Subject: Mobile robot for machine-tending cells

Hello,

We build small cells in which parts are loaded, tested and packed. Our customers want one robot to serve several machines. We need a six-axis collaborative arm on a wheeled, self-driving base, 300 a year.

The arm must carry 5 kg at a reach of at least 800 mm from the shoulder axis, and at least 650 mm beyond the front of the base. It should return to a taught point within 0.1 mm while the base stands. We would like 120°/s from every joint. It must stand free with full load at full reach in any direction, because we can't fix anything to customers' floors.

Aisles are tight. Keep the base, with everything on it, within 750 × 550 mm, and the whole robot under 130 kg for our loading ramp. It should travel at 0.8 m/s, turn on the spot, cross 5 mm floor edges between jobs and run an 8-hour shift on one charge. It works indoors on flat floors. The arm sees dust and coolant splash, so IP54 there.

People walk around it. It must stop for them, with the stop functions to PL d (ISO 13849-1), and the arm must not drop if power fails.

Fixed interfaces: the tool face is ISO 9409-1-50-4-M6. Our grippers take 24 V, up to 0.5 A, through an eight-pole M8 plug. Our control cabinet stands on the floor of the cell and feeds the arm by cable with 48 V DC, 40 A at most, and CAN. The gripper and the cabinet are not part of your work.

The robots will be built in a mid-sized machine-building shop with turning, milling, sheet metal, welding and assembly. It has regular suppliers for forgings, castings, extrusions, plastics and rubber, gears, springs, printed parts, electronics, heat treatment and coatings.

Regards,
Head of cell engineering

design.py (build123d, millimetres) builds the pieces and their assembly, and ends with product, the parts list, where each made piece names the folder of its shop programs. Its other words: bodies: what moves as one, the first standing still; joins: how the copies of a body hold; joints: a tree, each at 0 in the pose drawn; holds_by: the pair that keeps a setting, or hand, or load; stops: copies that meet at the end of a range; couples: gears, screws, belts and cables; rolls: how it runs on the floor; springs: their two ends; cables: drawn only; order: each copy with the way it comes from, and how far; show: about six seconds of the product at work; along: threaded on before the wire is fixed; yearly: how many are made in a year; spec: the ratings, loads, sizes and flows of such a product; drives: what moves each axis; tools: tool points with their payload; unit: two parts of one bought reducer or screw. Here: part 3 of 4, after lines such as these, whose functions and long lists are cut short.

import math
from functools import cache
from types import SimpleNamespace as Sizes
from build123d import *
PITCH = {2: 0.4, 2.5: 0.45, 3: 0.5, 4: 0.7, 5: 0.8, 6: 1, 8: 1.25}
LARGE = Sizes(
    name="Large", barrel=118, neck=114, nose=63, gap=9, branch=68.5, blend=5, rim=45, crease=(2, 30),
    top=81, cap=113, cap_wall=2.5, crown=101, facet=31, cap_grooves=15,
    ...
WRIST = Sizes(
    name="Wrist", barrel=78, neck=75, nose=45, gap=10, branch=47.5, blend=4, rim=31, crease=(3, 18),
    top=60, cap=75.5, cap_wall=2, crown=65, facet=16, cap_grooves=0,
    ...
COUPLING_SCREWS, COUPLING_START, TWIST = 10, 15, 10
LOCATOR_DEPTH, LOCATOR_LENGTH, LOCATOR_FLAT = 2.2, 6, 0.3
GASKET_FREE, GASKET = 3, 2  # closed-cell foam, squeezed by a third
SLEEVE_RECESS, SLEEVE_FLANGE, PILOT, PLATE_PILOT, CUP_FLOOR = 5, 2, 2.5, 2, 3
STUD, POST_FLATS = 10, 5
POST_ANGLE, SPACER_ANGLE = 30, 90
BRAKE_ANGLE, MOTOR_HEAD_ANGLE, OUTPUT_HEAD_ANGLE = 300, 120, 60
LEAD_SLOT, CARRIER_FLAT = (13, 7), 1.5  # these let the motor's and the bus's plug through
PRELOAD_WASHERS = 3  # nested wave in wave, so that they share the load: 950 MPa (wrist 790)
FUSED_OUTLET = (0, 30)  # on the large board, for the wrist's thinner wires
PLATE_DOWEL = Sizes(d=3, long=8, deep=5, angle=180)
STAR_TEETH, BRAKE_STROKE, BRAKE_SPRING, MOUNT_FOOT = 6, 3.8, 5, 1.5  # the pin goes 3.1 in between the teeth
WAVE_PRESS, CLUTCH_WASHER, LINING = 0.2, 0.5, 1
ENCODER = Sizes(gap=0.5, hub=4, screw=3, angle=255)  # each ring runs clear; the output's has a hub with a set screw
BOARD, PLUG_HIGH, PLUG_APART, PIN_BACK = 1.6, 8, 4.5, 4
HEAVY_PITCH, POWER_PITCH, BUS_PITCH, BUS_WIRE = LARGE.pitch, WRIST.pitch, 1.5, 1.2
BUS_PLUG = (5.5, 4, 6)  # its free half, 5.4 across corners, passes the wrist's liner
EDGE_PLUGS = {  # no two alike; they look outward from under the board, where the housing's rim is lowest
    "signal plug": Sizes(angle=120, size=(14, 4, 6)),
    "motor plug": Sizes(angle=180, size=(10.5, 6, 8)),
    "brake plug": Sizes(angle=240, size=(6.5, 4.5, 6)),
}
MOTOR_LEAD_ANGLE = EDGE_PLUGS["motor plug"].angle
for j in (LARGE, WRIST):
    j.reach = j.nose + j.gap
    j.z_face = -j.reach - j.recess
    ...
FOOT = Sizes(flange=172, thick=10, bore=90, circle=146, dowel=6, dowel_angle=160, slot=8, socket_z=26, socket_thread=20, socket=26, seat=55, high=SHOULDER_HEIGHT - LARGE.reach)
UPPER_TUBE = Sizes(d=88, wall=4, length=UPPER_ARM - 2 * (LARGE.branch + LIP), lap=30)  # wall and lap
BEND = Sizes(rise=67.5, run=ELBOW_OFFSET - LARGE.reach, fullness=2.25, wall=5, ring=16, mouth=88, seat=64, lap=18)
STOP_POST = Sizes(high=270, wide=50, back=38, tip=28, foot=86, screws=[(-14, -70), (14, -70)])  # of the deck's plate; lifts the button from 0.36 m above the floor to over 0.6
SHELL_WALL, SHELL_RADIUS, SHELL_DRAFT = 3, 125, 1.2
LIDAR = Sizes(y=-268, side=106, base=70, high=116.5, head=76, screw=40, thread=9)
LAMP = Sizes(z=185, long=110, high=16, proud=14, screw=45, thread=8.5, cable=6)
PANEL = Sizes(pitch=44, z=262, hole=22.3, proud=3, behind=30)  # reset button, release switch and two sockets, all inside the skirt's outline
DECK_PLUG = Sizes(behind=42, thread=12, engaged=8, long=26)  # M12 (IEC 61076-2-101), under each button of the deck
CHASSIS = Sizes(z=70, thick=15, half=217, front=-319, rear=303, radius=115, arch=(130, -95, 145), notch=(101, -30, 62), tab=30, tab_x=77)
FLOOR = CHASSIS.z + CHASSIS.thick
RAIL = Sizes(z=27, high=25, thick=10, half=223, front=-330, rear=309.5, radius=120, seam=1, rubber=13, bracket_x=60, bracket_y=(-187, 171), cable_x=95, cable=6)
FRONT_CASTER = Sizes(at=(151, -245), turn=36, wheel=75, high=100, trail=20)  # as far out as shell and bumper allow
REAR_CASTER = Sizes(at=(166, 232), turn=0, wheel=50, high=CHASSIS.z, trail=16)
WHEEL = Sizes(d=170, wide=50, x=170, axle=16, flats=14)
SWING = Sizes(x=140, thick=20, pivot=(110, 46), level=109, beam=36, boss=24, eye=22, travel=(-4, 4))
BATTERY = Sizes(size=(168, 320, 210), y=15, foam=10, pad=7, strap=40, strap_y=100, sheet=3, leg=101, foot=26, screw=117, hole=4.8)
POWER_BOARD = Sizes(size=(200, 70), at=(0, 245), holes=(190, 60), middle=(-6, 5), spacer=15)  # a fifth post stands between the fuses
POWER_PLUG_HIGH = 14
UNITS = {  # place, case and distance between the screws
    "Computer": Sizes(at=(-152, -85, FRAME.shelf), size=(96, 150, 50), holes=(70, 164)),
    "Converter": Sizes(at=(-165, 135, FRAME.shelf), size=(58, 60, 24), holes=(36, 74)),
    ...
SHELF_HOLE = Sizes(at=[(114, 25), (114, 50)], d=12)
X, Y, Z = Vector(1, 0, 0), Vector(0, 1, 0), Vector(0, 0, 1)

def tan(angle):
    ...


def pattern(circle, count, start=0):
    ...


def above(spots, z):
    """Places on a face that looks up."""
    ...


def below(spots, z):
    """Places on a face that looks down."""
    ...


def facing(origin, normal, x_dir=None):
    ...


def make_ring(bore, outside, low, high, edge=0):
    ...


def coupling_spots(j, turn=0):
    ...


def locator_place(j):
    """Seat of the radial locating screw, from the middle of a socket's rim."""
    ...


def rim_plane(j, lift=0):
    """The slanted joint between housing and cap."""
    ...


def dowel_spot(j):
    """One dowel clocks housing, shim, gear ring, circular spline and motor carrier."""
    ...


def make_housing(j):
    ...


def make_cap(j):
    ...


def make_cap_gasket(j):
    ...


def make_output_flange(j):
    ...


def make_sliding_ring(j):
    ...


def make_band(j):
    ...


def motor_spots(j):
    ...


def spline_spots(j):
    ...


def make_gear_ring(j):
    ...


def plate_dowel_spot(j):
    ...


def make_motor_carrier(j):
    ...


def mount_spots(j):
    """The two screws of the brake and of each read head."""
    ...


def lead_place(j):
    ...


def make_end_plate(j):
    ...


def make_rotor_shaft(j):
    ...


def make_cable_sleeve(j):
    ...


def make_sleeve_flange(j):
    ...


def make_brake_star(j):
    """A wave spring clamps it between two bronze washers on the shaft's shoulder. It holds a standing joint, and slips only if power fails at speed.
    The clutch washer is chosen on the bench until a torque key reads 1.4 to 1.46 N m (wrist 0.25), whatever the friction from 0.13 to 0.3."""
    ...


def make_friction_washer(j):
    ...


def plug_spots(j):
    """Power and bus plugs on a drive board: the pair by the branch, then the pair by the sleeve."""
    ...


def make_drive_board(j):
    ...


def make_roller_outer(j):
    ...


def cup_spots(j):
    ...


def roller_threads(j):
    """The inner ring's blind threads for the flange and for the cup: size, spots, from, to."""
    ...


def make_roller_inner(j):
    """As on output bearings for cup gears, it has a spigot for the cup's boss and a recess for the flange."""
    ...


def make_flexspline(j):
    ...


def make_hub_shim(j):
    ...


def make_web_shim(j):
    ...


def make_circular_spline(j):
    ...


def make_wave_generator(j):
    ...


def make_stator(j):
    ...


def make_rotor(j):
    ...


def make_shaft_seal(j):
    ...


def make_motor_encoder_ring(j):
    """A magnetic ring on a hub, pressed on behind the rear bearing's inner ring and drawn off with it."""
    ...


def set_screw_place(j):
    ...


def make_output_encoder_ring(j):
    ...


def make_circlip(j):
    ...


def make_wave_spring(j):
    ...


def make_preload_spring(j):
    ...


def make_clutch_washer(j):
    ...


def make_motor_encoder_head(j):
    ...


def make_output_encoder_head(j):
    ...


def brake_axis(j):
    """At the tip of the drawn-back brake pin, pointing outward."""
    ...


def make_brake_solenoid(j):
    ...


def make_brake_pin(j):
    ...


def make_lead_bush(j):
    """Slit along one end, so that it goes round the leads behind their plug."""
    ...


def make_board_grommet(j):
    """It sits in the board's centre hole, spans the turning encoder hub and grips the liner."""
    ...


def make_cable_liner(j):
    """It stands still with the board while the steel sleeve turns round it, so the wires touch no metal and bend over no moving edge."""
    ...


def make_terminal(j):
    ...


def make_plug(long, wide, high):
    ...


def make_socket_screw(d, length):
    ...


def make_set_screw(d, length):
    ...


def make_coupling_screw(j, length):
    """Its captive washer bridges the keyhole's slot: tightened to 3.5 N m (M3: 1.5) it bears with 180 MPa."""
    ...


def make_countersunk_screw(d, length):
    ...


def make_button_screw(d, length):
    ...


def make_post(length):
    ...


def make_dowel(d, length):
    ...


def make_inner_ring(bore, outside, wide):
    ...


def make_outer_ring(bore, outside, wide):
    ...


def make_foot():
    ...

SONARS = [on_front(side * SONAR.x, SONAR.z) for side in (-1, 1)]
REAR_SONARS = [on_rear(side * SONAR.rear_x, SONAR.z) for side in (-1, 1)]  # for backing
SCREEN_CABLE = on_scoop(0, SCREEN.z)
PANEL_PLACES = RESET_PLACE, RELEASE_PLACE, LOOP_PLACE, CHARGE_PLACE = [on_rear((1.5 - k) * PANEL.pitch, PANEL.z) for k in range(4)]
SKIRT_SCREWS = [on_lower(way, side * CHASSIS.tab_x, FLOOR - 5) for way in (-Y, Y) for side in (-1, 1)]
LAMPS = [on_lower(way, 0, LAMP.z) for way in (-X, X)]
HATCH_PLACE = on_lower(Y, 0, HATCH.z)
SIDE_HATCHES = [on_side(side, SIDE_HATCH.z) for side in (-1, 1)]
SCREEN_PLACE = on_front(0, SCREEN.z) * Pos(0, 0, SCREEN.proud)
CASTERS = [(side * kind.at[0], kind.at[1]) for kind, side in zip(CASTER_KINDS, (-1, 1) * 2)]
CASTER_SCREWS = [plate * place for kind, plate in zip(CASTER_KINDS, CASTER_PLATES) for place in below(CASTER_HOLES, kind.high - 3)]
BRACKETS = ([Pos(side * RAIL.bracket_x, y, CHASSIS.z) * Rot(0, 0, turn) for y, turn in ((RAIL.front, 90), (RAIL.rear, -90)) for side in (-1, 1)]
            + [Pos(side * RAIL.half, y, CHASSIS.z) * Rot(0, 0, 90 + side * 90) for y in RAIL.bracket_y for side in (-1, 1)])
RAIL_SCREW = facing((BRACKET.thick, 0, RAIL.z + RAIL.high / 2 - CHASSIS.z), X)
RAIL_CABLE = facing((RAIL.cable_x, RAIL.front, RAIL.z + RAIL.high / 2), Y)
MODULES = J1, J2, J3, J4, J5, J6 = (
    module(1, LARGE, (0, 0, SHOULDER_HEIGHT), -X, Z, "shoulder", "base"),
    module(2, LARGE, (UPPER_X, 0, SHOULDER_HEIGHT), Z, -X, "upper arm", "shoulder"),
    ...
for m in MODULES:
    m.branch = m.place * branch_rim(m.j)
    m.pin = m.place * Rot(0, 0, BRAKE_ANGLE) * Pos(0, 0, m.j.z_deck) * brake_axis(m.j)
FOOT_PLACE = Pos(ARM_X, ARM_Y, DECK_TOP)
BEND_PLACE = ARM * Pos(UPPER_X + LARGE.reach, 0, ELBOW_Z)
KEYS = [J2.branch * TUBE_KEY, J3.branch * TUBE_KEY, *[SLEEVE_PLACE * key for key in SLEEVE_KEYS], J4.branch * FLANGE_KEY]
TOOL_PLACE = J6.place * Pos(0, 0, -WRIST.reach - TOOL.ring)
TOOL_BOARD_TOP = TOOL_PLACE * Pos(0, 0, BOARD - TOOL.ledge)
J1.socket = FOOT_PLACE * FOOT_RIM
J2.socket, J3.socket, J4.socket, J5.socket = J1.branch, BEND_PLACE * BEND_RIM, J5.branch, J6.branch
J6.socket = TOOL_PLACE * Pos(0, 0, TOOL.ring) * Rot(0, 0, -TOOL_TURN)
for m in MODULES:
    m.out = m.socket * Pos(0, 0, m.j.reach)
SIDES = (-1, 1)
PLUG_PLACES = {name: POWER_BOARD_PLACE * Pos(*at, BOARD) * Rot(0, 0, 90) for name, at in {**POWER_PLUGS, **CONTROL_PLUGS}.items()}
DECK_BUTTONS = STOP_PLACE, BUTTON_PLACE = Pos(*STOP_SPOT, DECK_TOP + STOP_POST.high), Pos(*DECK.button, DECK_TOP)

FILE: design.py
@cache
def layout(name):
    """Each piece of a module: what carries it, and its places."""
    j = LARGE if name == LARGE.name else WRIST
    at = lambda z, angle=0: [Rot(0, 0, angle) * Pos(0, 0, z)]
    under_board = lambda plug: [Rot(0, 0, plug.angle) * facing((j.plug_face - plug.size[2], 0, j.z_board - plug.size[1] / 2), X, -Z)]
    on_board = lambda spots, *turns: [Pos(*spot, j.z_board + BOARD) * Rot(0, 0, turn) for spot, turn in zip(spots, turns)]
    posts, spacers = pattern(j.post_circle, 3, POST_ANGLE), pattern(j.post_circle, 3, SPACER_ANGLE)
    bearings, steady, brake = at(j.z_front) + at(j.z_rear), at(j.z_end - j.steady[2]), at(j.z_deck, BRAKE_ANGLE)
    carried = {
        "housing": {
            **dict.fromkeys(("housing", "cap", "roller outer ring", "gear ring", "circular spline", "motor carrier", "stator", "end plate", "board grommet", "cable liner"), at(0)),
            "cap gasket": [rim_plane(j, GASKET - GASKET_FREE).location],
            "web shim": at(j.z_gear),
            "roller screw": below(pattern(j.outer_circle, j.count), j.z_roller + j.roller_sink),
            "spline screw": above(spline_spots(j), j.z_carrier),
            "motor screw": above(motor_spots(j), j.z_foot),
            "shaft seal": at(j.z_carrier + 1),
            "gear dowel": above(dowel_spot(j), j.z_dowel),
            "plate dowel": above(plate_dowel_spot(j), j.z_plate - PLATE_DOWEL.deep),
            "bearing outer ring": bearings,
            "preload spring": [Pos(0, 0, j.z_preload + k * j.preload_strip) for k in range(PRELOAD_WASHERS)],
            "cap post": above(posts, j.z_deck),
            "cap screw": above(posts, j.z_post + j.cap_wall),
            "board spacer": above(spacers, j.z_deck),
            "board screw": above(spacers, j.z_board + BOARD),
            "brake solenoid": brake,
            "lead bush": [lead_place(j)],
            "brake spring": [brake[0] * brake_axis(j) * Pos(0, 0, j.coil[0] - BRAKE_SPRING)],
            "motor encoder head": at(j.z_deck, MOTOR_HEAD_ANGLE),
            "output encoder head": at(j.z_deck, OUTPUT_HEAD_ANGLE),
            "mount screw": above(mount_spots(j), j.z_deck + MOUNT_FOOT),
            "drive board": at(j.z_board),
            "power terminal": on_board(plug_spots(j)["power"], 0, -90),
            "bus plug": on_board(plug_spots(j)["bus"], 0, 90),
            "fused terminal": on_board([FUSED_OUTLET] if j is LARGE else [], 90),
            **{role: under_board(plug) for role, plug in EDGE_PLUGS.items()},
        },
        "rotor": {
            **dict.fromkeys(("rotor shaft", "rotor", "wave generator", "motor encoder ring"), at(0)),
            "wave screw": below(pattern(j.small_circle, 4), j.z_spline),
            "bearing inner ring": bearings,
            "sleeve bearing outer ring": steady,
            "friction washer": at(j.z_clutch) + at(j.z_wave - LINING),
            "wave spring": at(j.z_wave),
            "clutch washer": at(j.z_clip - CLUTCH_WASHER),
            "circlip": at(j.z_clip),
        },
        "star": {"brake star": at(j.z_star)},
        "brake": {"brake pin": [brake[0] * brake_axis(j)]},
        "output": {
            **dict.fromkeys(("output flange", "band", "sliding ring", "roller inner ring", "flexspline", "cable sleeve", "sleeve flange", "output encoder ring"), at(0)),
            "hub shim": at(j.z_hub),
            "hub screw": below(pattern(j.inner_circle, j.count), j.z_hub_heads),
            "cup screw": above(cup_spots(j), j.z_web + CUP_FLOOR),
            "sleeve screw": below(pattern(j.sleeve_circle, 3, 30), j.z_mouth),
            "sleeve bearing inner ring": steady,
            "set screw": [set_screw_place(j)],
            "coupling screw": above(coupling_spots(j), j.z_heads),
            "locating screw": [Pos(0, 0, -j.reach) * locator_place(j)],
        },
    }
    return {role: (carrier, places) for carrier, roles in carried.items() for role, places in roles.items()}


def fitted(j, role, piece):
    """A piece's copies in the three modules of one size."""
    carrier, places = layout(j.name)[role]
    return [(m.out if carrier == "output" else m.place) * place * piece for m in MODULES if m.j is j for place in places]


def placed(places, piece):
    return [place * piece for place in places]


def named(name, count=1, first=1):
    return [f"{name}-{k}" for k in range(first, first + count)]


def of(m, *roles):
    """The names of a module's copies."""
    counts = {role: len(layout(m.j.name)[role][1]) for role in roles}
    return [copy for role, n in counts.items() for copy in named(f"{m.j.name} {role}", n, m.index * n + 1)]


def spot(place, x=0, y=0, z=0):
    return (place * Pos(x, y, z)).position


def way(place, sign=1):
    return [round(sign * v, 6) for v in place.z_axis.direction]


# ================================================================ cables
def cable(d, finish, stations):
    """A cable through (body, corner) stations, each corner rounded to a little over three diameters."""
    through = [[stations[0][0], stations[0][1], (stations[1][1] - stations[0][1]).normalized()]]
    for (_, a), (body, b), (_, c) in zip(stations, stations[1:], stations[2:]):
        come, go = (b - a).normalized(), (c - b).normalized()
        back = 3.15 * d * tan(come.get_angle(go) / 2)
        for point, heading in ((b - come * back, come), (b + go * back, go)):
            if (point - through[-1][1]).length > 0.6:
                through.append([body, point, heading])
    body, end = stations[-1]
    if (end - through[-1][1]).length < 0.6:
        through.pop()
    return {"d": d, "finish": finish, "through": through + [[body, end, (end - stations[-2][1]).normalized()]]}


def run(body, place, *points):
    return [(body, spot(place, *point)) for point in points]


# colour, plug, pole, quarter of the sleeve's bore
WIRES = [("red", "power", -1, (-1, -1)), ("black", "power", 1, (1, -1)), ("blue", "bus", -1, (-1, 1)), ("white", "bus", 1, (1, 1))]


def pole_offset(kind, pole, pitch=POWER_PITCH):
    return pole * (pitch if kind == "power" else BUS_PITCH) / 2


def wire_heights(j):
    """Of a terminal's mouth, of a bus plug's top."""
    top = j.z_board + BOARD + BUS_PLUG[2]
    return j.z_board + BOARD + j.entry, top, top + 4 * BUS_WIRE


def slack_loop(j, wired, pole, quarter):
    """Corners of a power wire that leaves its terminal outward and swings round it to the axis, over the liner. wired: the module whose wire size it has."""
    entry, turn = j.z_board + BOARD + wired.entry, 3.2 * wired.wire
    x, y = pole_offset("power", pole, wired.pitch), (plug_spots(j)["power"][1] if wired is j else FUSED_OUTLET)[1]
    mouth = y + math.copysign(wired.terminal[0] / 2 - 0.5, y)
    far, lane, crest = mouth + math.copysign(turn, y), x + 2 * pole * turn, j.z_neck + turn
    a, b = (0.55 * j.wire * q for q in quarter)
    return [(x, mouth, entry), (x, far, entry), (lane, far, entry), (lane, b, crest), (a, b, crest)]


def down_sleeve(m, kind, pole, quarter):
    """From the board through the liner in the joint's centre. J3 feeds the wrist from its fused terminal."""
    _, top, crest = wire_heights(m.j)
    x, y = pole_offset("bus", pole), plug_spots(m.j)["bus"][1][1]
    a, b = (0.55 * m.j.wire * q for q in quarter)
    start = slack_loop(m.j, WRIST if m is J3 else m.j, pole, quarter) if kind == "power" else [(x, y, top), (x, y, crest), (a, b, crest)]
    return run(m.housing, m.place, *start) + run(m.output, m.place, (a, b, m.j.z_roller))


def up_branch(m, kind, pole, start):
    """From a point before the side flange through its window, up beside the motor and on to the board."""
    j, local = m.j, (m.place.inverse() * Pos(start)).position
    entry, top, crest = wire_heights(j)
    in_gap = lambda y, z: (math.sqrt(((j.carrier + j.bore) / 4 - CARRIER_FLAT / 2) ** 2 - y * y), y, z)
    y = plug_spots(j)[kind][0][1] + pole_offset(kind, pole, j.pitch)
    window = in_gap(math.copysign(PLUG_APART, y) + pole_offset(kind, pole), 0.8 * j.window[1])
    end = [in_gap(y, entry), (j.inlet + j.terminal[0] / 2 - 1, y, entry)] if kind == "power" else [in_gap(y, crest), (j.inlet, y, crest), (j.inlet, y, top)]
    return run(m.housing, m.place, (j.barrel / 2 + 3.5, local.Y, local.Z), window, *end)


def arm_harness():
    cables = []
    for colour, kind, pole, quarter in WIRES:
        down = lambda m: down_sleeve(m, kind, pole, quarter)
        link = lambda a, b: down(a) + up_branch(b, kind, pole, down(a)[-1][1])
        foot = (FOOT_PLACE.inverse() * Pos(down(J1)[-1][1])).position
        tube = spot(J2.branch, 0.55 * LARGE.wire * quarter[0], -0.55 * LARGE.wire * quarter[1], UPPER_TUBE.lap)
        bend = (BEND_PLACE.inverse() * Pos(down(J3)[-1][1])).position
        elbow = spot(BEND_PLACE, BEND.run - bend.Z, bend.Y, bend.Z)
        tool = (TOOL_BOARD_TOP.inverse() * Pos(down(J6)[-1][1])).position
        pin, plug = (pole_offset(kind, pole), quarter[1] * PLUG_APART), PLUG_HIGH if kind == "power" else BUS_PLUG[2]
        sections = [(LARGE, down(J1) + run("base", FOOT_PLACE, (foot.X, foot.Y, FOOT.socket_z + foot.X), (FOOT.seat - 11, foot.Y, FOOT.socket_z + foot.X))),
                    (LARGE, link(J2, J1)), (LARGE, up_branch(J2, kind, pole, tube)[::-1] + up_branch(J3, kind, pole, tube)),
                    (WRIST, down(J3) + [("forearm", elbow)] + up_branch(J4, kind, pole, elbow)), (WRIST, link(J4, J5)), (WRIST, link(J5, J6)),
                    (WRIST, down(J6) + run("tool end", TOOL_BOARD_TOP, (tool.X, tool.Y, PLUG_HIGH + 9), (*pin, PLUG_HIGH + 2.2), (*pin, plug)))]
        cables += [cable(j.wire if kind == "power" else BUS_WIRE, f"{colour} plastic", stations) for j, stations in sections]
    return cables


def module_leads(m):
    """Three motor phases, then the leads of the brake and of both read heads. Each ends in a loop, the slack for drawing its plug."""
    j, (r, _) = m.j, m.j.mount
    at = lambda angle, *points: run(m.housing, m.place * Rot(0, 0, angle), *points)

    def looped(role, d, y, z):
        plug, out = EDGE_PLUGS[role], j.plug_face + 3.2 * d
        level = j.z_board - plug.size[1] / 2
        return at(plug.angle, (out, y, z), (out, y, level), (j.plug_face, y, level))

    knee = j.z_board - EDGE_PLUGS["motor plug"].size[1] / 2 - 6.4 * j.phase
    phases = [at(MOTOR_LEAD_ANGLE, (j.lead_circle / 2, y, j.z_under - 1), (j.lead_circle / 2, y, knee)) + looped("motor plug", j.phase, y, knee) for y in (-POWER_PITCH, 0, POWER_PITCH)]
    z, rim = j.z_deck + MOUNT_FOOT + j.small + 1.2, j.board / 2 - 0.5
    signals = [at(BRAKE_ANGLE, (r, -j.coil[1] / 2, z)) + at(EDGE_PLUGS["brake plug"].angle, (r, 0, z)) + looped("brake plug", BUS_WIRE, 0, z),
               at(MOTOR_HEAD_ANGLE, (r + 3.5, 3, z)) + looped("signal plug", BUS_WIRE, 3, z),
               at(OUTPUT_HEAD_ANGLE, (r + 3.5, 0, z), (rim, 0, z)) + at(SPACER_ANGLE, (rim, 0, z)) + looped("signal plug", BUS_WIRE, -3, z)]
    return [cable(j.phase, "black plastic", stations) for stations in phases] + [cable(BUS_WIRE, "grey plastic", stations) for stations in signals]

def base_harness():
    top = FLOOR + POWER_BOARD.spacer + BOARD + POWER_PLUG_HIGH
    rise = lambda name, z, aside=0: [(PLUG_PLACES[name].position.X + aside, PLUG_PLACES[name].position.Y, level) for level in (top, z)]
    behind = lambda place, *depths: [tuple(spot(place, z=-depth)) for depth in depths]
    (hole_x, motor_y), (_, edge_y), under = *SHELF_HOLE.at, CHASSIS.z - 3
    plug_end = DECK_PLUG.behind + DECK_PLUG.long
    lane, lidar = BATTERY.y - BATTERY.size[1] / 2 - 9, LIDAR.y + LIDAR.side / 2
    motors = [run(f"{hand} suspension", Pos(), (s * (SWING.x - 10), 0, WHEEL.d / 2))
              + run("base", Pos(), (s * 108, 0, WHEEL.d / 2), (s * 108, -15, 125), (s * hole_x, motor_y, 160), *onward)
              for s, hand, onward in ((-1, "left", [(-hole_x, motor_y, 308), (122, motor_y, 308), (122, motor_y, 216), (122, -10, 216)]),
                                      (1, "right", [(hole_x, motor_y, 216), (hole_x, -10, 216)]))]
    routes = [
        *[(5, colour, rise("battery", 245, s * 4) + [(s * 4, BATTERY.y + BATTERY.size[1] / 2 + 8, 245)]) for s, colour in zip(SIDES, ("red", "black"))],
        (7, "black", rise("drive", 240) + [(130, 219, 240), (130, 60, 240), (130, 20, 212), (130, -10, 212)]),
        (5, "black", rise("converter", 240) + [(-165, 219, 240), (-165, 150, 240), (-165, 150, 220)]),
        (4, "black", [(-165, 105, 208), (-165, -10, 208)]),  # converter to computer
        (4, "grey", [(-115, -160, 215), (-115, -175, 215), (115, -175, 215), (115, -160, 215)]),  # CAN, computer to wheel drive
        (5, "green", [(0, lidar, 130), (0, lane, 130), (0, lane, 225), (-104, lane, 225)]),
        (4, "yellow", [(20, lidar, 130), (20, lane - 10, 130), (20, lane - 10, 255), (94, lane - 10, 255), (94, 68, 255), (150, 68, 255), (150, 105, 255)]),  # the lidar's field outputs
        (4, "red", rise("supply", 252, -4) + [(-128, 225, 252), (-128, 68, 252), (-94, 68, 252), (-94, lane - 10, 252), (-20, lane - 10, 252), (-20, lane - 10, 130), (-20, lidar, 130)]),  # the lidar's 24 V
        (4, "red", rise("supply", 228, 4) + [(-74, 203, 228), (140, 203, 228), (137, 165, 228), (137, 90, 228), (148, 40, 212), (148, -10, 212)]),  # the wheel drive's logic and brakes
        (4, "yellow", [(180, 105, 212), (180, -10, 212)]),  # quick stop, creep and safe torque off
        (3, "grey", [(-142, 38, 204), (-142, -10, 204)]),  # inertial sensor
        (4, "grey", behind(SCREEN_CABLE, -6.4) + [(0, lane, 262), (-128, lane, 262), (-128, lane, 246)]),
        *[(3, "grey", behind(place, SHELL_WALL + 16, 45) + [(s * 50, -225, 235 + s * 3), (s * 50, lane, 235 + s * 3), (-104, lane, 235 + s * 3)]) for s, place in zip(SIDES, SONARS)],
        *[(3, "grey", behind(place, SHELL_WALL + 16, 50 + 5 * s) + [(-142 + 4 * s, 250 - 5 * s, 290), (-142 + 4 * s, 215, 270), (-142 + 4 * s, 40, 270), (-142 + 4 * s, 10, 230), (-142 + 4 * s, -10, 230)])
          for s, place in zip(SIDES, REAR_SONARS)],
        (3, "yellow", behind(RAIL_CABLE, RAIL.thick, -15) + [(75, -280, under), (75, -200, under), (hole_x, -150, under), (hole_x, edge_y, under), (hole_x, edge_y, 222), (160, edge_y, 222), (160, 105, 222)]),
        (4, "yellow", behind(STOP_PLACE, plug_end, STOP_POST.high + 22) + [(-165, 55, 308), (172, 55, 308), (172, 55, 245), (172, 105, 245)]),  # down the post and through the deck
        (3, "blue", behind(RESET_PLACE, PANEL.behind, 72) + [(165, 237, 255), (165, 165, 255)]),
        (3, "yellow", behind(RELEASE_PLACE * Pos(-3, 0), PANEL.behind, 88) + [(153, 221, 255), (153, 165, 255)]),  # back out
        (3, "grey", behind(RELEASE_PLACE * Pos(3, 0), PANEL.behind, 100) + [(124, 209, 248), (124, 60, 248), (164, 25, 220), (164, -10, 220)]),  # release the brakes
        (5, "yellow", rise("relay", 232) + [(150, 250, 232), (150, 165, 232)]),
        (4, "yellow", behind(LOOP_PLACE, PANEL.behind, 55) + [(10, 245, 245), (172, 245, 245), (172, 165, 245)]),
        (5, "black", rise("charger", 150) + [(CHARGE_PLACE.position.X, 255, 190)] + behind(CHARGE_PLACE, 54, PANEL.behind)),
        (3, "grey", rise("button", 150) + [(15, 228, 190), (15, 228, 270), (135, 228, 270), (135, 60, 270), (148, 25, 250)] + behind(BUTTON_PLACE, plug_end + 12, plug_end)),
        *[(4.5, "grey", rise("lamps", LAMP.z, s * 3.5) + [(s * 150, 262, LAMP.z), (s * 211, 200, LAMP.z)] + behind(place, 15, 0)) for s, place in zip(SIDES, LAMPS)],
    ]
    return [cable(5, "orange plastic", stations) for stations in motors] + [cable(d, f"{colour} plastic", run("base", Pos(), *points)) for d, colour, points in routes]


# ================================================================ pieces
ORANGE, BLACK, WHITE = "#e2681f paint", "#17181b paint", "#e8e8e4 plastic"
ALUMINIUM, STEEL = "aluminium 6061-T6", "mild steel S235"


def made(name, material, finish, **more):
    return {name: {"folder": name.lower().replace(" ", "_"), "material": material, "finish": finish, **more}}


def unit(bought, finish, material, grams, **more):
    return {"bought": bought, "finish": finish, "material": material, "grams": grams, **more}


def thread(d, start, end, male=False, pitch=None):
    return {"male": male, "d": d, "pitch": pitch or PITCH[d], "from": list(start), "to": list(end)}


def threads(d, spots, start, end):
    return [thread(d, (*xy, start), (*xy, end)) for xy in spots]


def axial(d, pitch, start, end, male=False):
    return [thread(d, (0, 0, start), (0, 0, end), male, pitch)]


def screw(standard, d, length, finish="blackened steel"):
    """Blackened screws are of class 12.9. Screws in metal are set with medium thread locker."""
    return {"bought": f"{standard} M{d}x{length}", "finish": finish}


def coupling_screw(j, length):
    name = "hexagon screw M{} x {}, class 12.9, with captive washer {} x {}, ISO 10644".format(j.bolt, length, *j.washer)
    return unit(name, "blackened steel", "alloy steel 42CrMo4", round(0.0055 * j.bolt ** 2 * (length + 3 * j.bolt), 1), threads=axial(j.bolt, PITCH[j.bolt], 0, j.washer[1] - length, True))


def dowel(d, length):
    return {"bought": f"ISO2338 {d}x{length}"}


def terminal_block(j):
    return unit(f"terminal block, 2 poles, {j.pitch} mm, {j.amps} A", "#6fbf73 plastic", "PA6", round(j.amps / 8))


def post(length):
    return unit(f"hexagon spacer M3 x {length}, male and female", "nickel", "brass C360", round(0.16 * length + 0.5, 1), threads=axial(3, 0.5, 0, -STUD, True) + axial(3, 0.5, length, length - 8))


CATALOGUE = {  # names and grams of the bought units of a module
    "Large": Sizes(gear=("strain wave reducer set, high torque, size 25, 120:1", 220, 52, 110), roller=("sealed crossed roller output bearing for size 25 cup, 95 x 15", 360, 330),
                   motor=("frameless brushless motor 85 x 18, 48 V 430 W, 1.37 N m, 2.2 N m peak", 430, 130), bearing=("ball bearing 6806-2RS, 30 x 42 x 7", 9, 17),
                   steady=("ball bearing 6802-2RS, 15 x 24 x 5", 3, 5), brake=("brake solenoid 48 V 4 W with sprung pin", 16, 2.3), encoder=(14, 4, 25), clutch=(2.4, 2.5, 1.05), shims=(0.9, 2.2), liner=5.2),
    "Wrist": Sizes(gear=("strain wave reducer set, size 17, 100:1", 65, 27, 45), roller=("sealed crossed roller output bearing for size 17 cup, 70 x 12", 200, 110),
                   motor=("frameless brushless motor 50 x 11, 48 V 95 W, 0.3 N m, 0.43 N m peak", 105, 28), bearing=("ball bearing 6803-2RS, 17 x 26 x 5", 3, 5),
                   steady=("ball bearing MR128-2RS, 8 x 12 x 3.5", 0.4, 0.7), brake=("brake solenoid 48 V 2 W with sprung pin", 8, 0.6), encoder=(6, 2, 10), clutch=(0.6, 0.8, 0.3), shims=(0.4, 1), liner=1.3),
}


def module_pieces(j):
    c, size = CATALOGUE[j.name], j.name
    bought = {
        "circular spline": unit(c.gear[0], "steel", "ductile iron", c.gear[1]),
        "flexspline": unit(c.gear[0], "steel", "alloy steel 42CrMo4", c.gear[2]),
        "wave generator": unit(c.gear[0], "steel", "bearing steel 100Cr6", c.gear[3]),
        "roller outer ring": unit(c.roller[0], "steel", "bearing steel 100Cr6", c.roller[1]),
        "roller inner ring": unit(c.roller[0], "steel", "bearing steel 100Cr6", c.roller[2], threads=[one for row in roller_threads(j) for one in threads(*row)]),
        "stator": unit(c.motor[0], "copper", "electrical steel M270-35A", c.motor[1]),
        "rotor": unit(c.motor[0], "nickel", "steel C45", c.motor[2]),
        "bearing inner ring": unit(c.bearing[0], "steel", "bearing steel 100Cr6", c.bearing[1]),
        "bearing outer ring": unit(c.bearing[0], "steel", "bearing steel 100Cr6", c.bearing[2]),
        "sleeve bearing inner ring": unit(c.steady[0], "steel", "bearing steel 100Cr6", c.steady[1]),
        "sleeve bearing outer ring": unit(c.steady[0], "steel", "bearing steel 100Cr6", c.steady[2]),
        "shaft seal": unit("radial shaft seal {} x {} x {}".format(*j.seal), "black rubber", "rubber NBR", j.seal[2] - 1),
        "circlip": unit(f"circlip DIN 471 {j.seat} x {j.clip[1]}", "blackened steel", "spring steel", 2 * j.clip[1] - 1, flexible=True),
        "wave spring": unit(f"wave spring washer {j.seat + 0.5} x {j.clutch[0]} x {j.wave_strip}, {j.clutch[2]} N at {j.clutch[1]}", "steel", "spring steel", c.clutch[0], flexible=True),
        "preload spring": unit(f"wave spring washer {j.preload[0]} x {j.bearing[1] - 0.5} x {j.preload_strip}, {PRELOAD_WASHERS} nested give {j.preload[2]} N at {j.preload[1]}",
                               "steel", "spring steel", c.clutch[2], flexible=True),
        "clutch washer": unit(f"hardened shim washer {j.seat} x {j.clutch[0]} x {CLUTCH_WASHER}, chosen from 0.2 to 1 in steps of 0.01", "steel", "spring steel", c.clutch[1]),
        "hub shim": unit(f"diamond-coated friction shim 0.1, {j.count} holes on {j.inner_circle}", "nickel", "spring steel", c.shims[0]),
        "web shim": unit(f"diamond-coated friction shim 0.1, {j.count} holes on {j.outer_circle}", "nickel", "spring steel", c.shims[1]),
        "brake solenoid": unit(c.brake[0], "zinc steel", STEEL, c.brake[1]),
        "brake pin": unit(c.brake[0], "steel", "bearing steel 100Cr6", c.brake[2]),
        "brake spring": unit(c.brake[0], "steel", "spring steel", 0.1),
        "motor encoder ring": unit(f"magnetic ring encoder {j.disc} mm, 3.3 V, 17 bit, hub bore {j.bearing[0]} N6", "dark grey paint", "stainless steel 420", c.encoder[0]),
        "output encoder ring": unit(f"absolute magnetic ring encoder {j.disc} mm, 3.3 V, 20 bit", "dark grey paint", "stainless steel 420", c.encoder[2],
                                    threads=[thread(j.small, spot(set_screw_place(j)), spot(set_screw_place(j), z=-ENCODER.screw))]),
        "motor encoder head": unit(f"read head for {j.disc} mm ring, 3.3 V, 17 bit", "black plastic", "PBT-GF30", c.encoder[1]),
        "output encoder head": unit(f"absolute read head for {j.disc} mm ring, 3.3 V, 20 bit", "black plastic", "PBT-GF30", c.encoder[1]),
        "power terminal": terminal_block(j),
        "board grommet": unit(f"conical grommet for a {j.board_hole:g} hole and a {j.liner[1]} tube", "black rubber", "rubber EPDM", round(j.board_hole / 20, 1)),
        "cable liner": unit("PTFE tube {} x {}, cut to length, one end flared".format(*j.liner), "white plastic", "PTFE", c.liner),
        "bus plug": unit("latching connector, 2 poles, 1.5 mm, socket and plug", "white plastic", "PA6", 0.2),
        "motor plug": unit("latching connector, side entry, 3 poles, 3.5 mm, 17 A, socket and plug", "white plastic", "PA6", 2),
        "signal plug": unit("latching connector, side entry, 8 poles, 1.5 mm, socket and plug", "white plastic", "PA6", 0.7),
        "brake plug": unit("latching connector, side entry, 2 poles, 2 mm, socket and plug", "white plastic", "PA6", 0.4),
        "lead bush": unit("slit oval grommet for a {} x {} slot".format(*LEAD_SLOT), "black rubber", "silicone", 0.3),
        "gear dowel": dowel(j.bolt, j.dowel), "plate dowel": dowel(PLATE_DOWEL.d, PLATE_DOWEL.long), "set screw": screw("ISO4026", j.small, ENCODER.screw, "stainless steel"),
        "cap post": post(j.post), "board spacer": post(j.spacer),
        "coupling screw": coupling_screw(j, j.bolt_length), "locating screw": screw("ISO4762", j.locator, LOCATOR_LENGTH),
        "hub screw": screw("ISO4762", j.bolt, j.hub_screw), "cup screw": screw("ISO4762", j.cup_bolt, j.cup_screw),
        "roller screw": screw("ISO4762", j.bolt, j.roller_screw), "spline screw": screw("ISO4762", j.bolt, j.spline_screw),
        "wave screw": screw("ISO4762", j.small, j.wave_screw), "mount screw": screw("ISO4762", j.small, 6), "motor screw": screw("ISO4762", *j.motor_screw),
        "sleeve screw": screw("ISO10642", 2, 6, "stainless steel"), "board screw": screw("ISO7380", 3, 6, "stainless steel"), "cap screw": screw("ISO4762", 3, 8),
    }
    return {
        **made(f"{size} housing", "aluminium A356", ORANGE), **made(f"{size} cap", "PC-ABS", "#1c1d21 plastic"), **made(f"{size} cap gasket", "foam", "black rubber"),
        **made(f"{size} output flange", "steel C45", "blackened steel"), **made(f"{size} sliding ring", "acetal (POM)", "#111113 plastic"), **made(f"{size} band", "rubber NBR", "black rubber"),
        **made(f"{size} gear ring", ALUMINIUM, "aluminium"), **made(f"{size} motor carrier", ALUMINIUM, "aluminium"), **made(f"{size} end plate", ALUMINIUM, "aluminium"),
        **made(f"{size} rotor shaft", "alloy steel 42CrMo4", "steel"), **made(f"{size} cable sleeve", "stainless steel 304", "stainless steel"),
        **made(f"{size} sleeve flange", "stainless steel 304", "stainless steel"), **made(f"{size} friction washer", "phosphor bronze", "bronze"),
        **made(f"{size} brake star", "spring steel", "blackened steel"), **made(f"{size} drive board", "FR4", "green plastic"),
        **{f"{size} {role}": entry for role, entry in bought.items()},
    }


def module_joins(m):
    pairs = [("stator", "motor carrier", "press"),  # shrunk into the heated carrier, with retaining compound
             ("shaft seal", "motor carrier", "press"), ("rotor", "rotor shaft", "glue"), ("motor encoder ring", "rotor shaft", "press"),
             ("gear dowel", "gear ring", "press"), ("plate dowel", "motor carrier", "press"), ("lead bush", "end plate", "press"), ("cap gasket", "cap", "glue"),
             ("band", "sliding ring", "press"), ("band", "output flange", "press"),  # stretched over both, and held by its own tension
             ("sleeve flange", "cable sleeve", "weld"), ("bearing inner ring", "rotor shaft", "press"), ("sleeve bearing outer ring", "rotor shaft", "press"),
             ("board grommet", "drive board", "press"), ("cable liner", "board grommet", "press"),
             *[(plug, "drive board", "solder") for plug in ("power terminal", "fused terminal", "bus plug", *EDGE_PLUGS)]]
    return [[copy, *of(m, host), how] for role, host, how in pairs for copy in of(m, role)]


def carried(body):
    """The copies of all modules that move with a body."""
    return [copy for m in MODULES for role, (carrier, _) in layout(m.j.name).items() if getattr(m, carrier) == body for copy in of(m, role)]


# ================================================================ order of assembly
def put(copies, side=None, travel=40):
    copies = [copies] if isinstance(copies, str) else copies
    return {"put": copies} if side is None else {"put": copies, "from": list(side), "travel": travel}


def group(name, *steps):
    return {"group": name, "steps": list(steps)}


def twisted(name, rim, sign):
    """Keyholes over the standing screws, then a short twist. sign: 1 if the keyholes come, -1 if the screws come."""
    return {**put(f"@{name}", way(rim, sign), 30), "turn": {"at": list(rim.position), "axis": way(rim), "angle": -sign * TWIST}}


def module_steps(m, *last):
    """The circular spline goes over the still round cup, in view. Before that, a dial gauge on the output sweeps the gear ring's bore, which is tapped true
    within 0.02 before the roller screws are tightened. The wave generator comes last, with the motor: its rotor is turned slowly by hand,
    and the cam is more than half in before the carrier's spigot meets its seat."""
    up, down, long = way(m.place), way(m.place, -1), 2 * m.j.top
    top = lambda *roles: put(of(m, *roles), up, long)
    bottom = lambda *roles: put(of(m, *roles), down, long)
    front, rear = zip(of(m, "bearing inner ring"), of(m, "bearing outer ring"))
    lower_washer, upper_washer = of(m, "friction washer")
    return [
        group(f"{m.name} shaft", put(of(m, "rotor shaft")), top("sleeve bearing inner ring", "sleeve bearing outer ring"),  # pressed while the bare shaft stands on the anvil
              top("rotor"), put(list(front), down), put(list(rear), up)),
        group(f"{m.name} ring", put(of(m, "gear ring")), top("gear dowel"), bottom("web shim")),
        group(f"{m.name} motor", put(of(m, "motor carrier")), top("stator"), top("shaft seal", "plate dowel"), put(f"@{m.name} shaft", up, long),
              *[put(washer, up, long) for washer in of(m, "preload spring")], top("end plate"), top("motor encoder ring"), top("cap post", "board spacer", "lead bush"),
              bottom("wave generator"), bottom("wave screw")),
        group(f"{m.name} output", put(of(m, "roller outer ring", "roller inner ring")), top("flexspline"), top("cup screw")),
        group(f"{m.name} sleeve", put(of(m, "cable sleeve")), bottom("sleeve flange")),
        group(f"{m.name} board", put(of(m, "drive board")), top("power terminal", "fused terminal", "bus plug"), bottom(*EDGE_PLUGS), top("board grommet")),
        group(m.name, put(of(m, "housing")), put(f"@{m.name} ring", up, long), put(f"@{m.name} output", down, long), bottom("roller screw"),
              top("circular spline"), top("spline screw"), put(f"@{m.name} motor", up, long), top("motor screw"), bottom("sliding ring"),
              bottom("hub shim"), bottom("output flange"), bottom("hub screw"), put(f"@{m.name} sleeve", down, long), bottom("sleeve screw"), top("motor encoder head"),
              put(lower_washer, up), top("brake star"), put(upper_washer, up), top("wave spring"), top("clutch washer"), top("circlip"),
              top("output encoder ring"), put(of(m, "set screw"), way(m.out * set_screw_place(m.j)), 5), top("output encoder head"),
              top("brake solenoid", "brake pin", "brake spring"), top("mount screw"), put(f"@{m.name} board", up, long), top("board screw"), top("cable liner"), *last),
    ]


def standing_screws(m):
    return put(of(m, "coupling screw"), way(m.socket))  # left a turn loose, and tightened from the side after the twist


def closing_steps(m):
    """The locating screw goes in and the band is rolled over the gap."""
    return [put(of(m, "locating screw"), way(m.socket * locator_place(m.j)), 10), {"put": of(m, "band"), "in_place": "opened"}]  # a closed band, stretched


def caster(k, part):
    """Casters 1 and 2 stand in front, 3 and 4 on the rockers."""
    return f"Front caster {part}-{k}" if k < 3 else f"Caster {part}-{k - 2}"


def caster_steps(k):
    """Each screw goes in past the wheel, which swivels aside for the driver."""
    outward = [math.copysign(18, place.position.X - CASTERS[k - 1][0]) for place in CASTER_SCREWS[4 * k - 4:4 * k]]
    return ([put([caster(k, part) for part in ("plate", "fork", "wheel")], -Z)]
            + [{"put": [copy], "path": [[0, 0, -12], [aside, 0, 0], [0, 0, -90]]} for copy, aside in zip(named("Caster screw", 4, 4 * k - 3), outward)])


def hatch_steps(copy, place, first):
    return [put(copy, way(place)), put(named("Hatch screw", 4, first), way(place))]


def base_steps():
    """Both shells go on before the deck, and the base is wired from above. The stop button is plugged in on its post, the power button through the right side hatch."""
    steps = [*[group(f"pivot {k}", put(f"Pivot shaft-{k}"), put(f"Pivot lug-{2 * k}", s * X, 60), put(f"Pivot lug-{2 * k - 1}", -s * X)) for k, s in enumerate(SIDES, 1)],
             group("frame", put("Chassis plate-1"), put(named("Caster bridge", 2), Z), put("@pivot 1", -Z), put("@pivot 2", -Z),
                   put(["Left wall-1", "Right wall-1"], Z), put(named("Bulkhead", 2), Z, 130), put(named("Battery stop", 2), Z), put(named("Deck support", 4), Z)),
             put("@frame"), *caster_steps(1), *caster_steps(2)]
    for k, s in enumerate(SIDES, 1):
        steps += [group(f"wheel unit {k}", put(f"Swing arm-{k}"), put(f"Pivot bush-{k}", -s * X), put(f"Caster pad-{k}", -Z), put(named("Pad screw", 2, 2 * k - 1), -Z), *caster_steps(k + 2),
                        put([f"Wheel stator-{k}", f"Wheel hub-{k}", f"Tyre-{k}"], s * X), put(f"Axle nut-{k}", -s * X)),
                  put(f"@wheel unit {k}", s * X, 120), put(f"Pivot washer-{k}", s * X), put(f"Pivot screw-{k}", s * X)]
    return steps + [
        put([f"{name}-1" for name in UNITS], Z, 130), put(named("Unit screw", 4 * len(UNITS)), Z), put(named("Power board spacer", 5) + named("Grommet", 4), Z),
        group("power board", put("Power board-1"), put(BOARD_PLUGS, Z)), put("@power board", Z), put(named("Power board screw", 5), Z),
        put("Battery-1", Z, 230), put("Battery pad-1", Z), put("Battery strap-1", Z, 120), put(named("Strap screw", 2), Z),
        group("lower shell", put("Lower shell-1"), put(named("Hatch insert", 4), way(HATCH_PLACE)),
              *[step for k, place in enumerate(LAMPS) for step in (put(f"Side lamp-{k + 1}", way(place)), put(named("Lamp screw", 2, 2 * k + 1), way(place, -1)))]),
        {"put": ["@lower shell"], "path": [[0, 0, 75], [0, -28, 0], [0, 0, 200]]},
        put(named("Skirt screw", 2), way(SKIRT_SCREWS[0])), put(named("Skirt screw", 2, 3), way(SKIRT_SCREWS[2])),
        *hatch_steps("Hatch-1", HATCH_PLACE, 1),
        {"put": ["Lidar body-1", "Lidar head-1"], "path": [[0, 0, 75], [0, -140, 0]]}, put(named("Lidar screw", 4), -Z),
        group("bumper", put("Bumper rail-1"), put("Rail grommet-1", Y), put("Safety edge-1", -Z), put(named("Rail bracket", len(BRACKETS)), Z), *[put(f"Rail screw-{k}", way(place * RAIL_SCREW)) for k, place in enumerate(BRACKETS, 1)]),
        put("@bumper", -Z, 25), put(named("Bracket screw", len(BRACKETS)), -Z),
        group("display", put("Display bezel-1"), put(named("Bezel insert", 2), way(SCREEN_CABLE, -1)), put("Display-1", way(SCREEN_PLACE))),
        group("upper shell", put("Upper shell-1"), *[put(named("Hatch insert", 4, 4 * k + 1), way(place)) for k, place in enumerate(SIDE_HATCHES, 1)],
              put("@display", way(SCREEN_CABLE)), put(named("Bezel screw", 2), way(SCREEN_CABLE, -1)),
              put(named("Ultrasonic sensor", 2), way(SONARS[0], -1)), put(named("Ultrasonic sensor", 2, 3), way(REAR_SONARS[0], -1)),
              put(["Reset button-1", "Release switch-1", "Stop loop socket-1", "Charging socket-1"], way(RESET_PLACE), 60), put(named("Panel nut", 4), way(RESET_PLACE, -1), 60), put("Slot roof-1", -Z)),
        {"put": ["@upper shell"], "path": [[0, 0, 60], [0, -14, 0], [0, 0, 100]]},
        group("stop post", put("Stop post-1"), put("Stop button-1", Z, 60), put("Panel nut-5", -Z, 60)),
        group("deck", put("Deck-1"), put("Power button-1", Z, 60), put("Panel nut-6", -Z, 60), put("Post grommet-1", Z), put("@stop post", Z), put(named("Stop post screw", 2), Z)),
        put("@deck", Z, 60), put(named("Deck screw", 4), Z),
        *[{"put": [f"Deck plug-{k}"], "path": [[0, 0, -12], [s * 110, 0, 0]]} for k, s in enumerate(SIDES, 1)],
        *[step for k, place in enumerate(SIDE_HATCHES, 1) for step in hatch_steps(f"Side hatch-{k}", place, 4 * k + 1)],
    ]


def arm_steps():
    tube_locators = [put(f"Tube locating screw-{k}", way(m.branch * locator_place(LARGE)), 10) for k, m in enumerate((J2, J3), 1)]
    return [
        put(named("Foot dowel", 2), Z), put("Foot-1", Z), put(named("Foot bolt", 4), Z), put("Foot socket-1", X), standing_screws(J1),
        *module_steps(J1, standing_screws(J2)), twisted("J1", J1.socket, 1), *closing_steps(J1),
        *module_steps(J2, put(named("Tube screw", COUPLING_SCREWS), Z)), twisted("J2", J2.socket, 1), *closing_steps(J2),
        *[group(f"tube flange {k}", put(f"Tube flange-{k}"), put(f"Key pin-{k}", way(KEYS[k - 1]), 20)) for k in (1, 2)],
        group("upper arm", put("Upper arm tube-1"), put("Collar-1", -Z), put("Collar-2", Z), put("@tube flange 1", -Z), put("@tube flange 2", Z)),
        twisted("upper arm", J2.branch, 1), tube_locators[0],
        *module_steps(J3, put(named("Tube screw", COUPLING_SCREWS, COUPLING_SCREWS + 1), -Z)), twisted("J3", J3.branch, -1), tube_locators[1],
        group("elbow sleeve", put("Elbow sleeve-1"), put(named("Key pin", 2, 3), way(KEYS[2]), 20)),
        group("forearm flange", put("Forearm flange-1"), put("Key pin-5", way(KEYS[4]), 20)),
        group("forearm", put("Elbow bend-1"), put("@elbow sleeve", Z), put("Forearm tube-1", Z), put("@forearm flange", Z), standing_screws(J3)),
        twisted("forearm", J3.socket, -1), *closing_steps(J3),
        *module_steps(J4, put(named("Flange screw", COUPLING_SCREWS), -Z)), twisted("J4", J4.branch, -1),
        put("Flange locating screw-1", way(J4.place), 10), {"put": ["Forearm band-1"], "in_place": "opened"},  # a closed band, stretched
        *module_steps(J5, standing_screws(J4)), twisted("J5", J4.socket, -1), *closing_steps(J4),
        *module_steps(J6, standing_screws(J5)), twisted("J6", J5.socket, -1), *closing_steps(J5),
        group("tool board", put("Tool board-1"), put(["Tool power plug-1", "Tool bus plug-1", "Tool signal plug-1"], way(TOOL_PLACE))),
        group("tool end", put("Tool body-1"), put("@tool board", way(TOOL_PLACE)), put(named("Tool board screw", 3), way(TOOL_PLACE)), put("Tool socket-1", Z), put("Socket cap-1", Z),
              put("Tool ring-1", way(TOOL_PLACE)), put(named("Tool ring screw", COUPLING_SCREWS), way(TOOL_PLACE)), standing_screws(J6)),
        twisted("tool end", J6.socket, -1), *closing_steps(J6),
        *[step for m in MODULES for step in (group(f"{m.name} cap", put(of(m, "cap")), put(of(m, "cap gasket"), way(m.place, -1))),
                                             put(f"@{m.name} cap", way(m.place), 60), put(of(m, "cap screw"), way(m.place)))],
        put(["Arm plug-1", "Plug boot-1"], X), put("Dust cap-1", Z),
    ]


def axis_joint(m, on, moves, low, high):
    return {"name": m.name, "type": "hinge", "on": on, "moves": moves, "at": list(m.place.position), "axis": way(m.place), "range": [low, high]}


def hinge(name, on, at, axis, **more):
    return {"name": name, "type": "hinge", "on": on, "moves": name, "at": list(at), "axis": list(axis), **more}


def pose(*angles, seconds=1, **more):
    return {"move": {**{m.name: angle for m, angle in zip(MODULES, angles)}, **more}, "seconds": seconds}


HUB_MOTOR = "servo hub motor 6.5 inch, 24 V 200 W, with encoder and brake"
SWIVEL_CASTER, LARGE_CASTER = (f"swivel caster {kind.wheel} mm, 100 kg" for kind in (REAR_CASTER, FRONT_CASTER))
SCANNER = "2D safety lidar 106 x 106, 24 V 10 W, PL d, with two 24 V field outputs"
ROUND_PLUG = "round metal plug, 4 poles, 40 A"
BUTTON_THREADS = axial(22, 1, 0, -18, True) + axial(DECK_PLUG.thread, 1, -DECK_PLUG.behind, -DECK_PLUG.behind - DECK_PLUG.engaged, True)
HANDS = ("left", "right")
BOARD_PLUGS = named("Power plug", 4) + ["Relay plug-1", "Button plug-1", "Control plug-1", "Supply plug-1"]


if __name__ == "__main__":
    assembly = Compound(children=[
        *fitted(LARGE, "housing", make_housing(LARGE)),  # Large housing
        *fitted(LARGE, "cap", make_cap(LARGE)),  # Large cap
        *fitted(LARGE, "cap gasket", make_cap_gasket(LARGE)),  # Large cap gasket
        *fitted(LARGE, "output flange", make_output_flange(LARGE)),  # Large output flange
        *fitted(LARGE, "sliding ring", make_sliding_ring(LARGE)),  # Large sliding ring
        *fitted(LARGE, "band", make_band(LARGE)),  # Large band
        *fitted(LARGE, "gear ring", make_gear_ring(LARGE)),  # Large gear ring
        *fitted(LARGE, "motor carrier", make_motor_carrier(LARGE)),  # Large motor carrier
        *fitted(LARGE, "end plate", make_end_plate(LARGE)),  # Large end plate
        *fitted(LARGE, "rotor shaft", make_rotor_shaft(LARGE)),  # Large rotor shaft
        *fitted(LARGE, "cable sleeve", make_cable_sleeve(LARGE)),  # Large cable sleeve
        *fitted(LARGE, "sleeve flange", make_sleeve_flange(LARGE)),  # Large sleeve flange
        *fitted(LARGE, "brake star", make_brake_star(LARGE)),  # Large brake star
        *fitted(LARGE, "friction washer", make_friction_washer(LARGE)),  # Large friction washer
        *fitted(LARGE, "drive board", make_drive_board(LARGE)),  # Large drive board
        *fitted(LARGE, "roller outer ring", make_roller_outer(LARGE)),  # Large roller outer ring
        *fitted(LARGE, "roller inner ring", make_roller_inner(LARGE)),  # Large roller inner ring
        *fitted(LARGE, "flexspline", make_flexspline(LARGE)),  # Large flexspline
        *fitted(LARGE, "circular spline", make_circular_spline(LARGE)),  # Large circular spline
        *fitted(LARGE, "wave generator", make_wave_generator(LARGE)),  # Large wave generator
        *fitted(LARGE, "stator", make_stator(LARGE)),  # Large stator
        *fitted(LARGE, "rotor", make_rotor(LARGE)),  # Large rotor
        *fitted(LARGE, "shaft seal", make_shaft_seal(LARGE)),  # Large shaft seal
        *fitted(LARGE, "bearing inner ring", make_inner_ring(*LARGE.bearing)),  # Large bearing inner ring
        *fitted(LARGE, "bearing outer ring", make_outer_ring(*LARGE.bearing)),  # Large bearing outer ring
        *fitted(LARGE, "sleeve bearing inner ring", make_inner_ring(*LARGE.steady)),  # Large sleeve bearing inner ring
        *fitted(LARGE, "sleeve bearing outer ring", make_outer_ring(*LARGE.steady)),  # Large sleeve bearing outer ring
        *fitted(LARGE, "hub shim", make_hub_shim(LARGE)),  # Large hub shim
        *fitted(LARGE, "web shim", make_web_shim(LARGE)),  # Large web shim
        *fitted(LARGE, "wave spring", make_wave_spring(LARGE)),  # Large wave spring
        *fitted(LARGE, "preload spring", make_preload_spring(LARGE)),  # Large preload spring
        *fitted(LARGE, "clutch washer", make_clutch_washer(LARGE)),  # Large clutch washer
        *fitted(LARGE, "circlip", make_circlip(LARGE)),  # Large circlip
        *fitted(LARGE, "lead bush", make_lead_bush(LARGE)),  # Large lead bush
        *fitted(LARGE, "board grommet", make_board_grommet(LARGE)),  # Large board grommet
        *fitted(LARGE, "cable liner", make_cable_liner(LARGE)),  # Large cable liner
        *fitted(LARGE, "brake solenoid", make_brake_solenoid(LARGE)),  # Large brake solenoid
        *fitted(LARGE, "brake pin", make_brake_pin(LARGE)),  # Large brake pin
        *fitted(LARGE, "brake spring", make_ring(LARGE.pin - 1, LARGE.pin - 0.2, 0, BRAKE_SPRING)),  # Large brake spring
        *fitted(LARGE, "motor encoder ring", make_motor_encoder_ring(LARGE)),  # Large motor encoder ring
        *fitted(LARGE, "output encoder ring", make_output_encoder_ring(LARGE)),  # Large output encoder ring
        *fitted(LARGE, "motor encoder head", make_motor_encoder_head(LARGE)),  # Large motor encoder head
        *fitted(LARGE, "output encoder head", make_output_encoder_head(LARGE)),  # Large output encoder head
        *fitted(LARGE, "power terminal", make_terminal(LARGE)),  # Large power terminal
        *fitted(LARGE, "fused terminal", make_terminal(WRIST)),  # Large fused terminal
        *fitted(LARGE, "bus plug", make_plug(*BUS_PLUG)),  # Large bus plug
        *fitted(LARGE, "motor plug", make_plug(*EDGE_PLUGS["motor plug"].size)),  # Large motor plug
        *fitted(LARGE, "signal plug", make_plug(*EDGE_PLUGS["signal plug"].size)),  # Large signal plug
        *fitted(LARGE, "brake plug", make_plug(*EDGE_PLUGS["brake plug"].size)),  # Large brake plug
        *fitted(LARGE, "cap post", make_post(LARGE.post)),  # Large cap post
        *fitted(LARGE, "board spacer", make_post(LARGE.spacer)),  # Large board spacer
        *fitted(LARGE, "gear dowel", make_dowel(LARGE.bolt, LARGE.dowel)),  # Large gear dowel
        *fitted(LARGE, "plate dowel", make_dowel(PLATE_DOWEL.d, PLATE_DOWEL.long)),  # Large plate dowel
        *fitted(LARGE, "set screw", make_set_screw(LARGE.small, ENCODER.screw)),  # Large set screw
        *fitted(LARGE, "coupling screw", make_coupling_screw(LARGE, LARGE.bolt_length)),  # Large coupling screw
        *fitted(LARGE, "locating screw", make_socket_screw(LARGE.locator, LOCATOR_LENGTH)),  # Large locating screw
        *fitted(LARGE, "hub screw", make_socket_screw(LARGE.bolt, LARGE.hub_screw)),  # Large hub screw
        *fitted(LARGE, "cup screw", make_socket_screw(LARGE.cup_bolt, LARGE.cup_screw)),  # Large cup screw
        *fitted(LARGE, "roller screw", make_socket_screw(LARGE.bolt, LARGE.roller_screw)),  # Large roller screw
        *fitted(LARGE, "spline screw", make_socket_screw(LARGE.bolt, LARGE.spline_screw)),  # Large spline screw
        *fitted(LARGE, "motor screw", make_socket_screw(*LARGE.motor_screw)),  # Large motor screw
        *fitted(LARGE, "wave screw", make_socket_screw(LARGE.small, LARGE.wave_screw)),  # Large wave screw
        *fitted(LARGE, "mount screw", make_socket_screw(LARGE.small, 6)),  # Large mount screw
        *fitted(LARGE, "sleeve screw", make_countersunk_screw(2, 6)),  # Large sleeve screw
        *fitted(LARGE, "board screw", make_button_screw(3, 6)),  # Large board screw
        *fitted(LARGE, "cap screw", make_socket_screw(3, 8)),  # Large cap screw
        *fitted(WRIST, "housing", make_housing(WRIST)),  # Wrist housing
        *fitted(WRIST, "cap", make_cap(WRIST)),  # Wrist cap
        *fitted(WRIST, "cap gasket", make_cap_gasket(WRIST)),  # Wrist cap gasket
        *fitted(WRIST, "output flange", make_output_flange(WRIST)),  # Wrist output flange
        *fitted(WRIST, "sliding ring", make_sliding_ring(WRIST)),  # Wrist sliding ring
        *fitted(WRIST, "band", make_band(WRIST)),  # Wrist band
        *fitted(WRIST, "gear ring", make_gear_ring(WRIST)),  # Wrist gear ring
        *fitted(WRIST, "motor carrier", make_motor_carrier(WRIST)),  # Wrist motor carrier
        *fitted(WRIST, "end plate", make_end_plate(WRIST)),  # Wrist end plate
        *fitted(WRIST, "rotor shaft", make_rotor_shaft(WRIST)),  # Wrist rotor shaft
        *fitted(WRIST, "cable sleeve", make_cable_sleeve(WRIST)),  # Wrist cable sleeve
        *fitted(WRIST, "sleeve flange", make_sleeve_flange(WRIST)),  # Wrist sleeve flange
        *fitted(WRIST, "brake star", make_brake_star(WRIST)),  # Wrist brake star
        *fitted(WRIST, "friction washer", make_friction_washer(WRIST)),  # Wrist friction washer
        *fitted(WRIST, "drive board", make_drive_board(WRIST)),  # Wrist drive board

        *fitted(WRIST, "roller outer ring", make_roller_outer(WRIST)),  # Wrist roller outer ring
        *fitted(WRIST, "roller inner ring", make_roller_inner(WRIST)),  # Wrist roller inner ring
        *fitted(WRIST, "flexspline", make_flexspline(WRIST)),  # Wrist flexspline
        *fitted(WRIST, "circular spline", make_circular_spline(WRIST)),  # Wrist circular spline
        *fitted(WRIST, "wave generator", make_wave_generator(WRIST)),  # Wrist wave generator
        *fitted(WRIST, "stator", make_stator(WRIST)),  # Wrist stator
        *fitted(WRIST, "rotor", make_rotor(WRIST)),  # Wrist rotor
        *fitted(WRIST, "shaft seal", make_shaft_seal(WRIST)),  # Wrist shaft seal
        *fitted(WRIST, "bearing inner ring", make_inner_ring(*WRIST.bearing)),  # Wrist bearing inner ring
        *fitted(WRIST, "bearing outer ring", make_outer_ring(*WRIST.bearing)),  # Wrist bearing outer ring
        *fitted(WRIST, "sleeve bearing inner ring", make_inner_ring(*WRIST.steady)),  # Wrist sleeve bearing inner ring
        *fitted(WRIST, "sleeve bearing outer ring", make_outer_ring(*WRIST.steady)),  # Wrist sleeve bearing outer ring
        *fitted(WRIST, "hub shim", make_hub_shim(WRIST)),  # Wrist hub shim
        *fitted(WRIST, "web shim", make_web_shim(WRIST)),  # Wrist web shim
        *fitted(WRIST, "wave spring", make_wave_spring(WRIST)),  # Wrist wave spring
        *fitted(WRIST, "preload spring", make_preload_spring(WRIST)),  # Wrist preload spring
        *fitted(WRIST, "clutch washer", make_clutch_washer(WRIST)),  # Wrist clutch washer
        *fitted(WRIST, "circlip", make_circlip(WRIST)),  # Wrist circlip
        *fitted(WRIST, "lead bush", make_lead_bush(WRIST)),  # Wrist lead bush
        *fitted(WRIST, "board grommet", make_board_grommet(WRIST)),  # Wrist board grommet
        *fitted(WRIST, "cable liner", make_cable_liner(WRIST)),  # Wrist cable liner
        *fitted(WRIST, "brake solenoid", make_brake_solenoid(WRIST)),  # Wrist brake solenoid
        *fitted(WRIST, "brake pin", make_brake_pin(WRIST)),  # Wrist brake pin
        *fitted(WRIST, "brake spring", make_ring(WRIST.pin - 1, WRIST.pin - 0.2, 0, BRAKE_SPRING)),  # Wrist brake spring
        *fitted(WRIST, "motor encoder ring", make_motor_encoder_ring(WRIST)),  # Wrist motor encoder ring
        *fitted(WRIST, "output encoder ring", make_output_encoder_ring(WRIST)),  # Wrist output encoder ring
        *fitted(WRIST, "motor encoder head", make_motor_encoder_head(WRIST)),  # Wrist motor encoder head
        *fitted(WRIST, "output encoder head", make_output_encoder_head(WRIST)),  # Wrist output encoder head
        *fitted(WRIST, "power terminal", make_terminal(WRIST)),  # Wrist power terminal
        *fitted(WRIST, "bus plug", make_plug(*BUS_PLUG)),  # Wrist bus plug
        *fitted(WRIST, "motor plug", make_plug(*EDGE_PLUGS["motor plug"].size)),  # Wrist motor plug
        *fitted(WRIST, "signal plug", make_plug(*EDGE_PLUGS["signal plug"].size)),  # Wrist signal plug
        *fitted(WRIST, "brake plug", make_plug(*EDGE_PLUGS["brake plug"].size)),  # Wrist brake plug
        *fitted(WRIST, "cap post", make_post(WRIST.post)),  # Wrist cap post
        *fitted(WRIST, "board spacer", make_post(WRIST.spacer)),  # Wrist board spacer
        *fitted(WRIST, "gear dowel", make_dowel(WRIST.bolt, WRIST.dowel)),  # Wrist gear dowel
        *fitted(WRIST, "plate dowel", make_dowel(PLATE_DOWEL.d, PLATE_DOWEL.long)),  # Wrist plate dowel
        *fitted(WRIST, "set screw", make_set_screw(WRIST.small, ENCODER.screw)),  # Wrist set screw
        *fitted(WRIST, "coupling screw", make_coupling_screw(WRIST, WRIST.bolt_length)),  # Wrist coupling screw
        *fitted(WRIST, "locating screw", make_socket_screw(WRIST.locator, LOCATOR_LENGTH)),  # Wrist locating screw
        *fitted(WRIST, "hub screw", make_socket_screw(WRIST.bolt, WRIST.hub_screw)),  # Wrist hub screw
        *fitted(WRIST, "cup screw", make_socket_screw(WRIST.cup_bolt, WRIST.cup_screw)),  # Wrist cup screw
        *fitted(WRIST, "roller screw", make_socket_screw(WRIST.bolt, WRIST.roller_screw)),  # Wrist roller screw
        *fitted(WRIST, "spline screw", make_socket_screw(WRIST.bolt, WRIST.spline_screw)),  # Wrist spline screw
        *fitted(WRIST, "motor screw", make_socket_screw(*WRIST.motor_screw)),  # Wrist motor screw
        *fitted(WRIST, "wave screw", make_socket_screw(WRIST.small, WRIST.wave_screw)),  # Wrist wave screw
        *fitted(WRIST, "mount screw", make_socket_screw(WRIST.small, 6)),  # Wrist mount screw
        *fitted(WRIST, "sleeve screw", make_countersunk_screw(2, 6)),  # Wrist sleeve screw
        *fitted(WRIST, "board screw", make_button_screw(3, 6)),  # Wrist board screw
        *fitted(WRIST, "cap screw", make_socket_screw(3, 8)),  # Wrist cap screw
        FOOT_PLACE * make_foot(),  # Foot-1
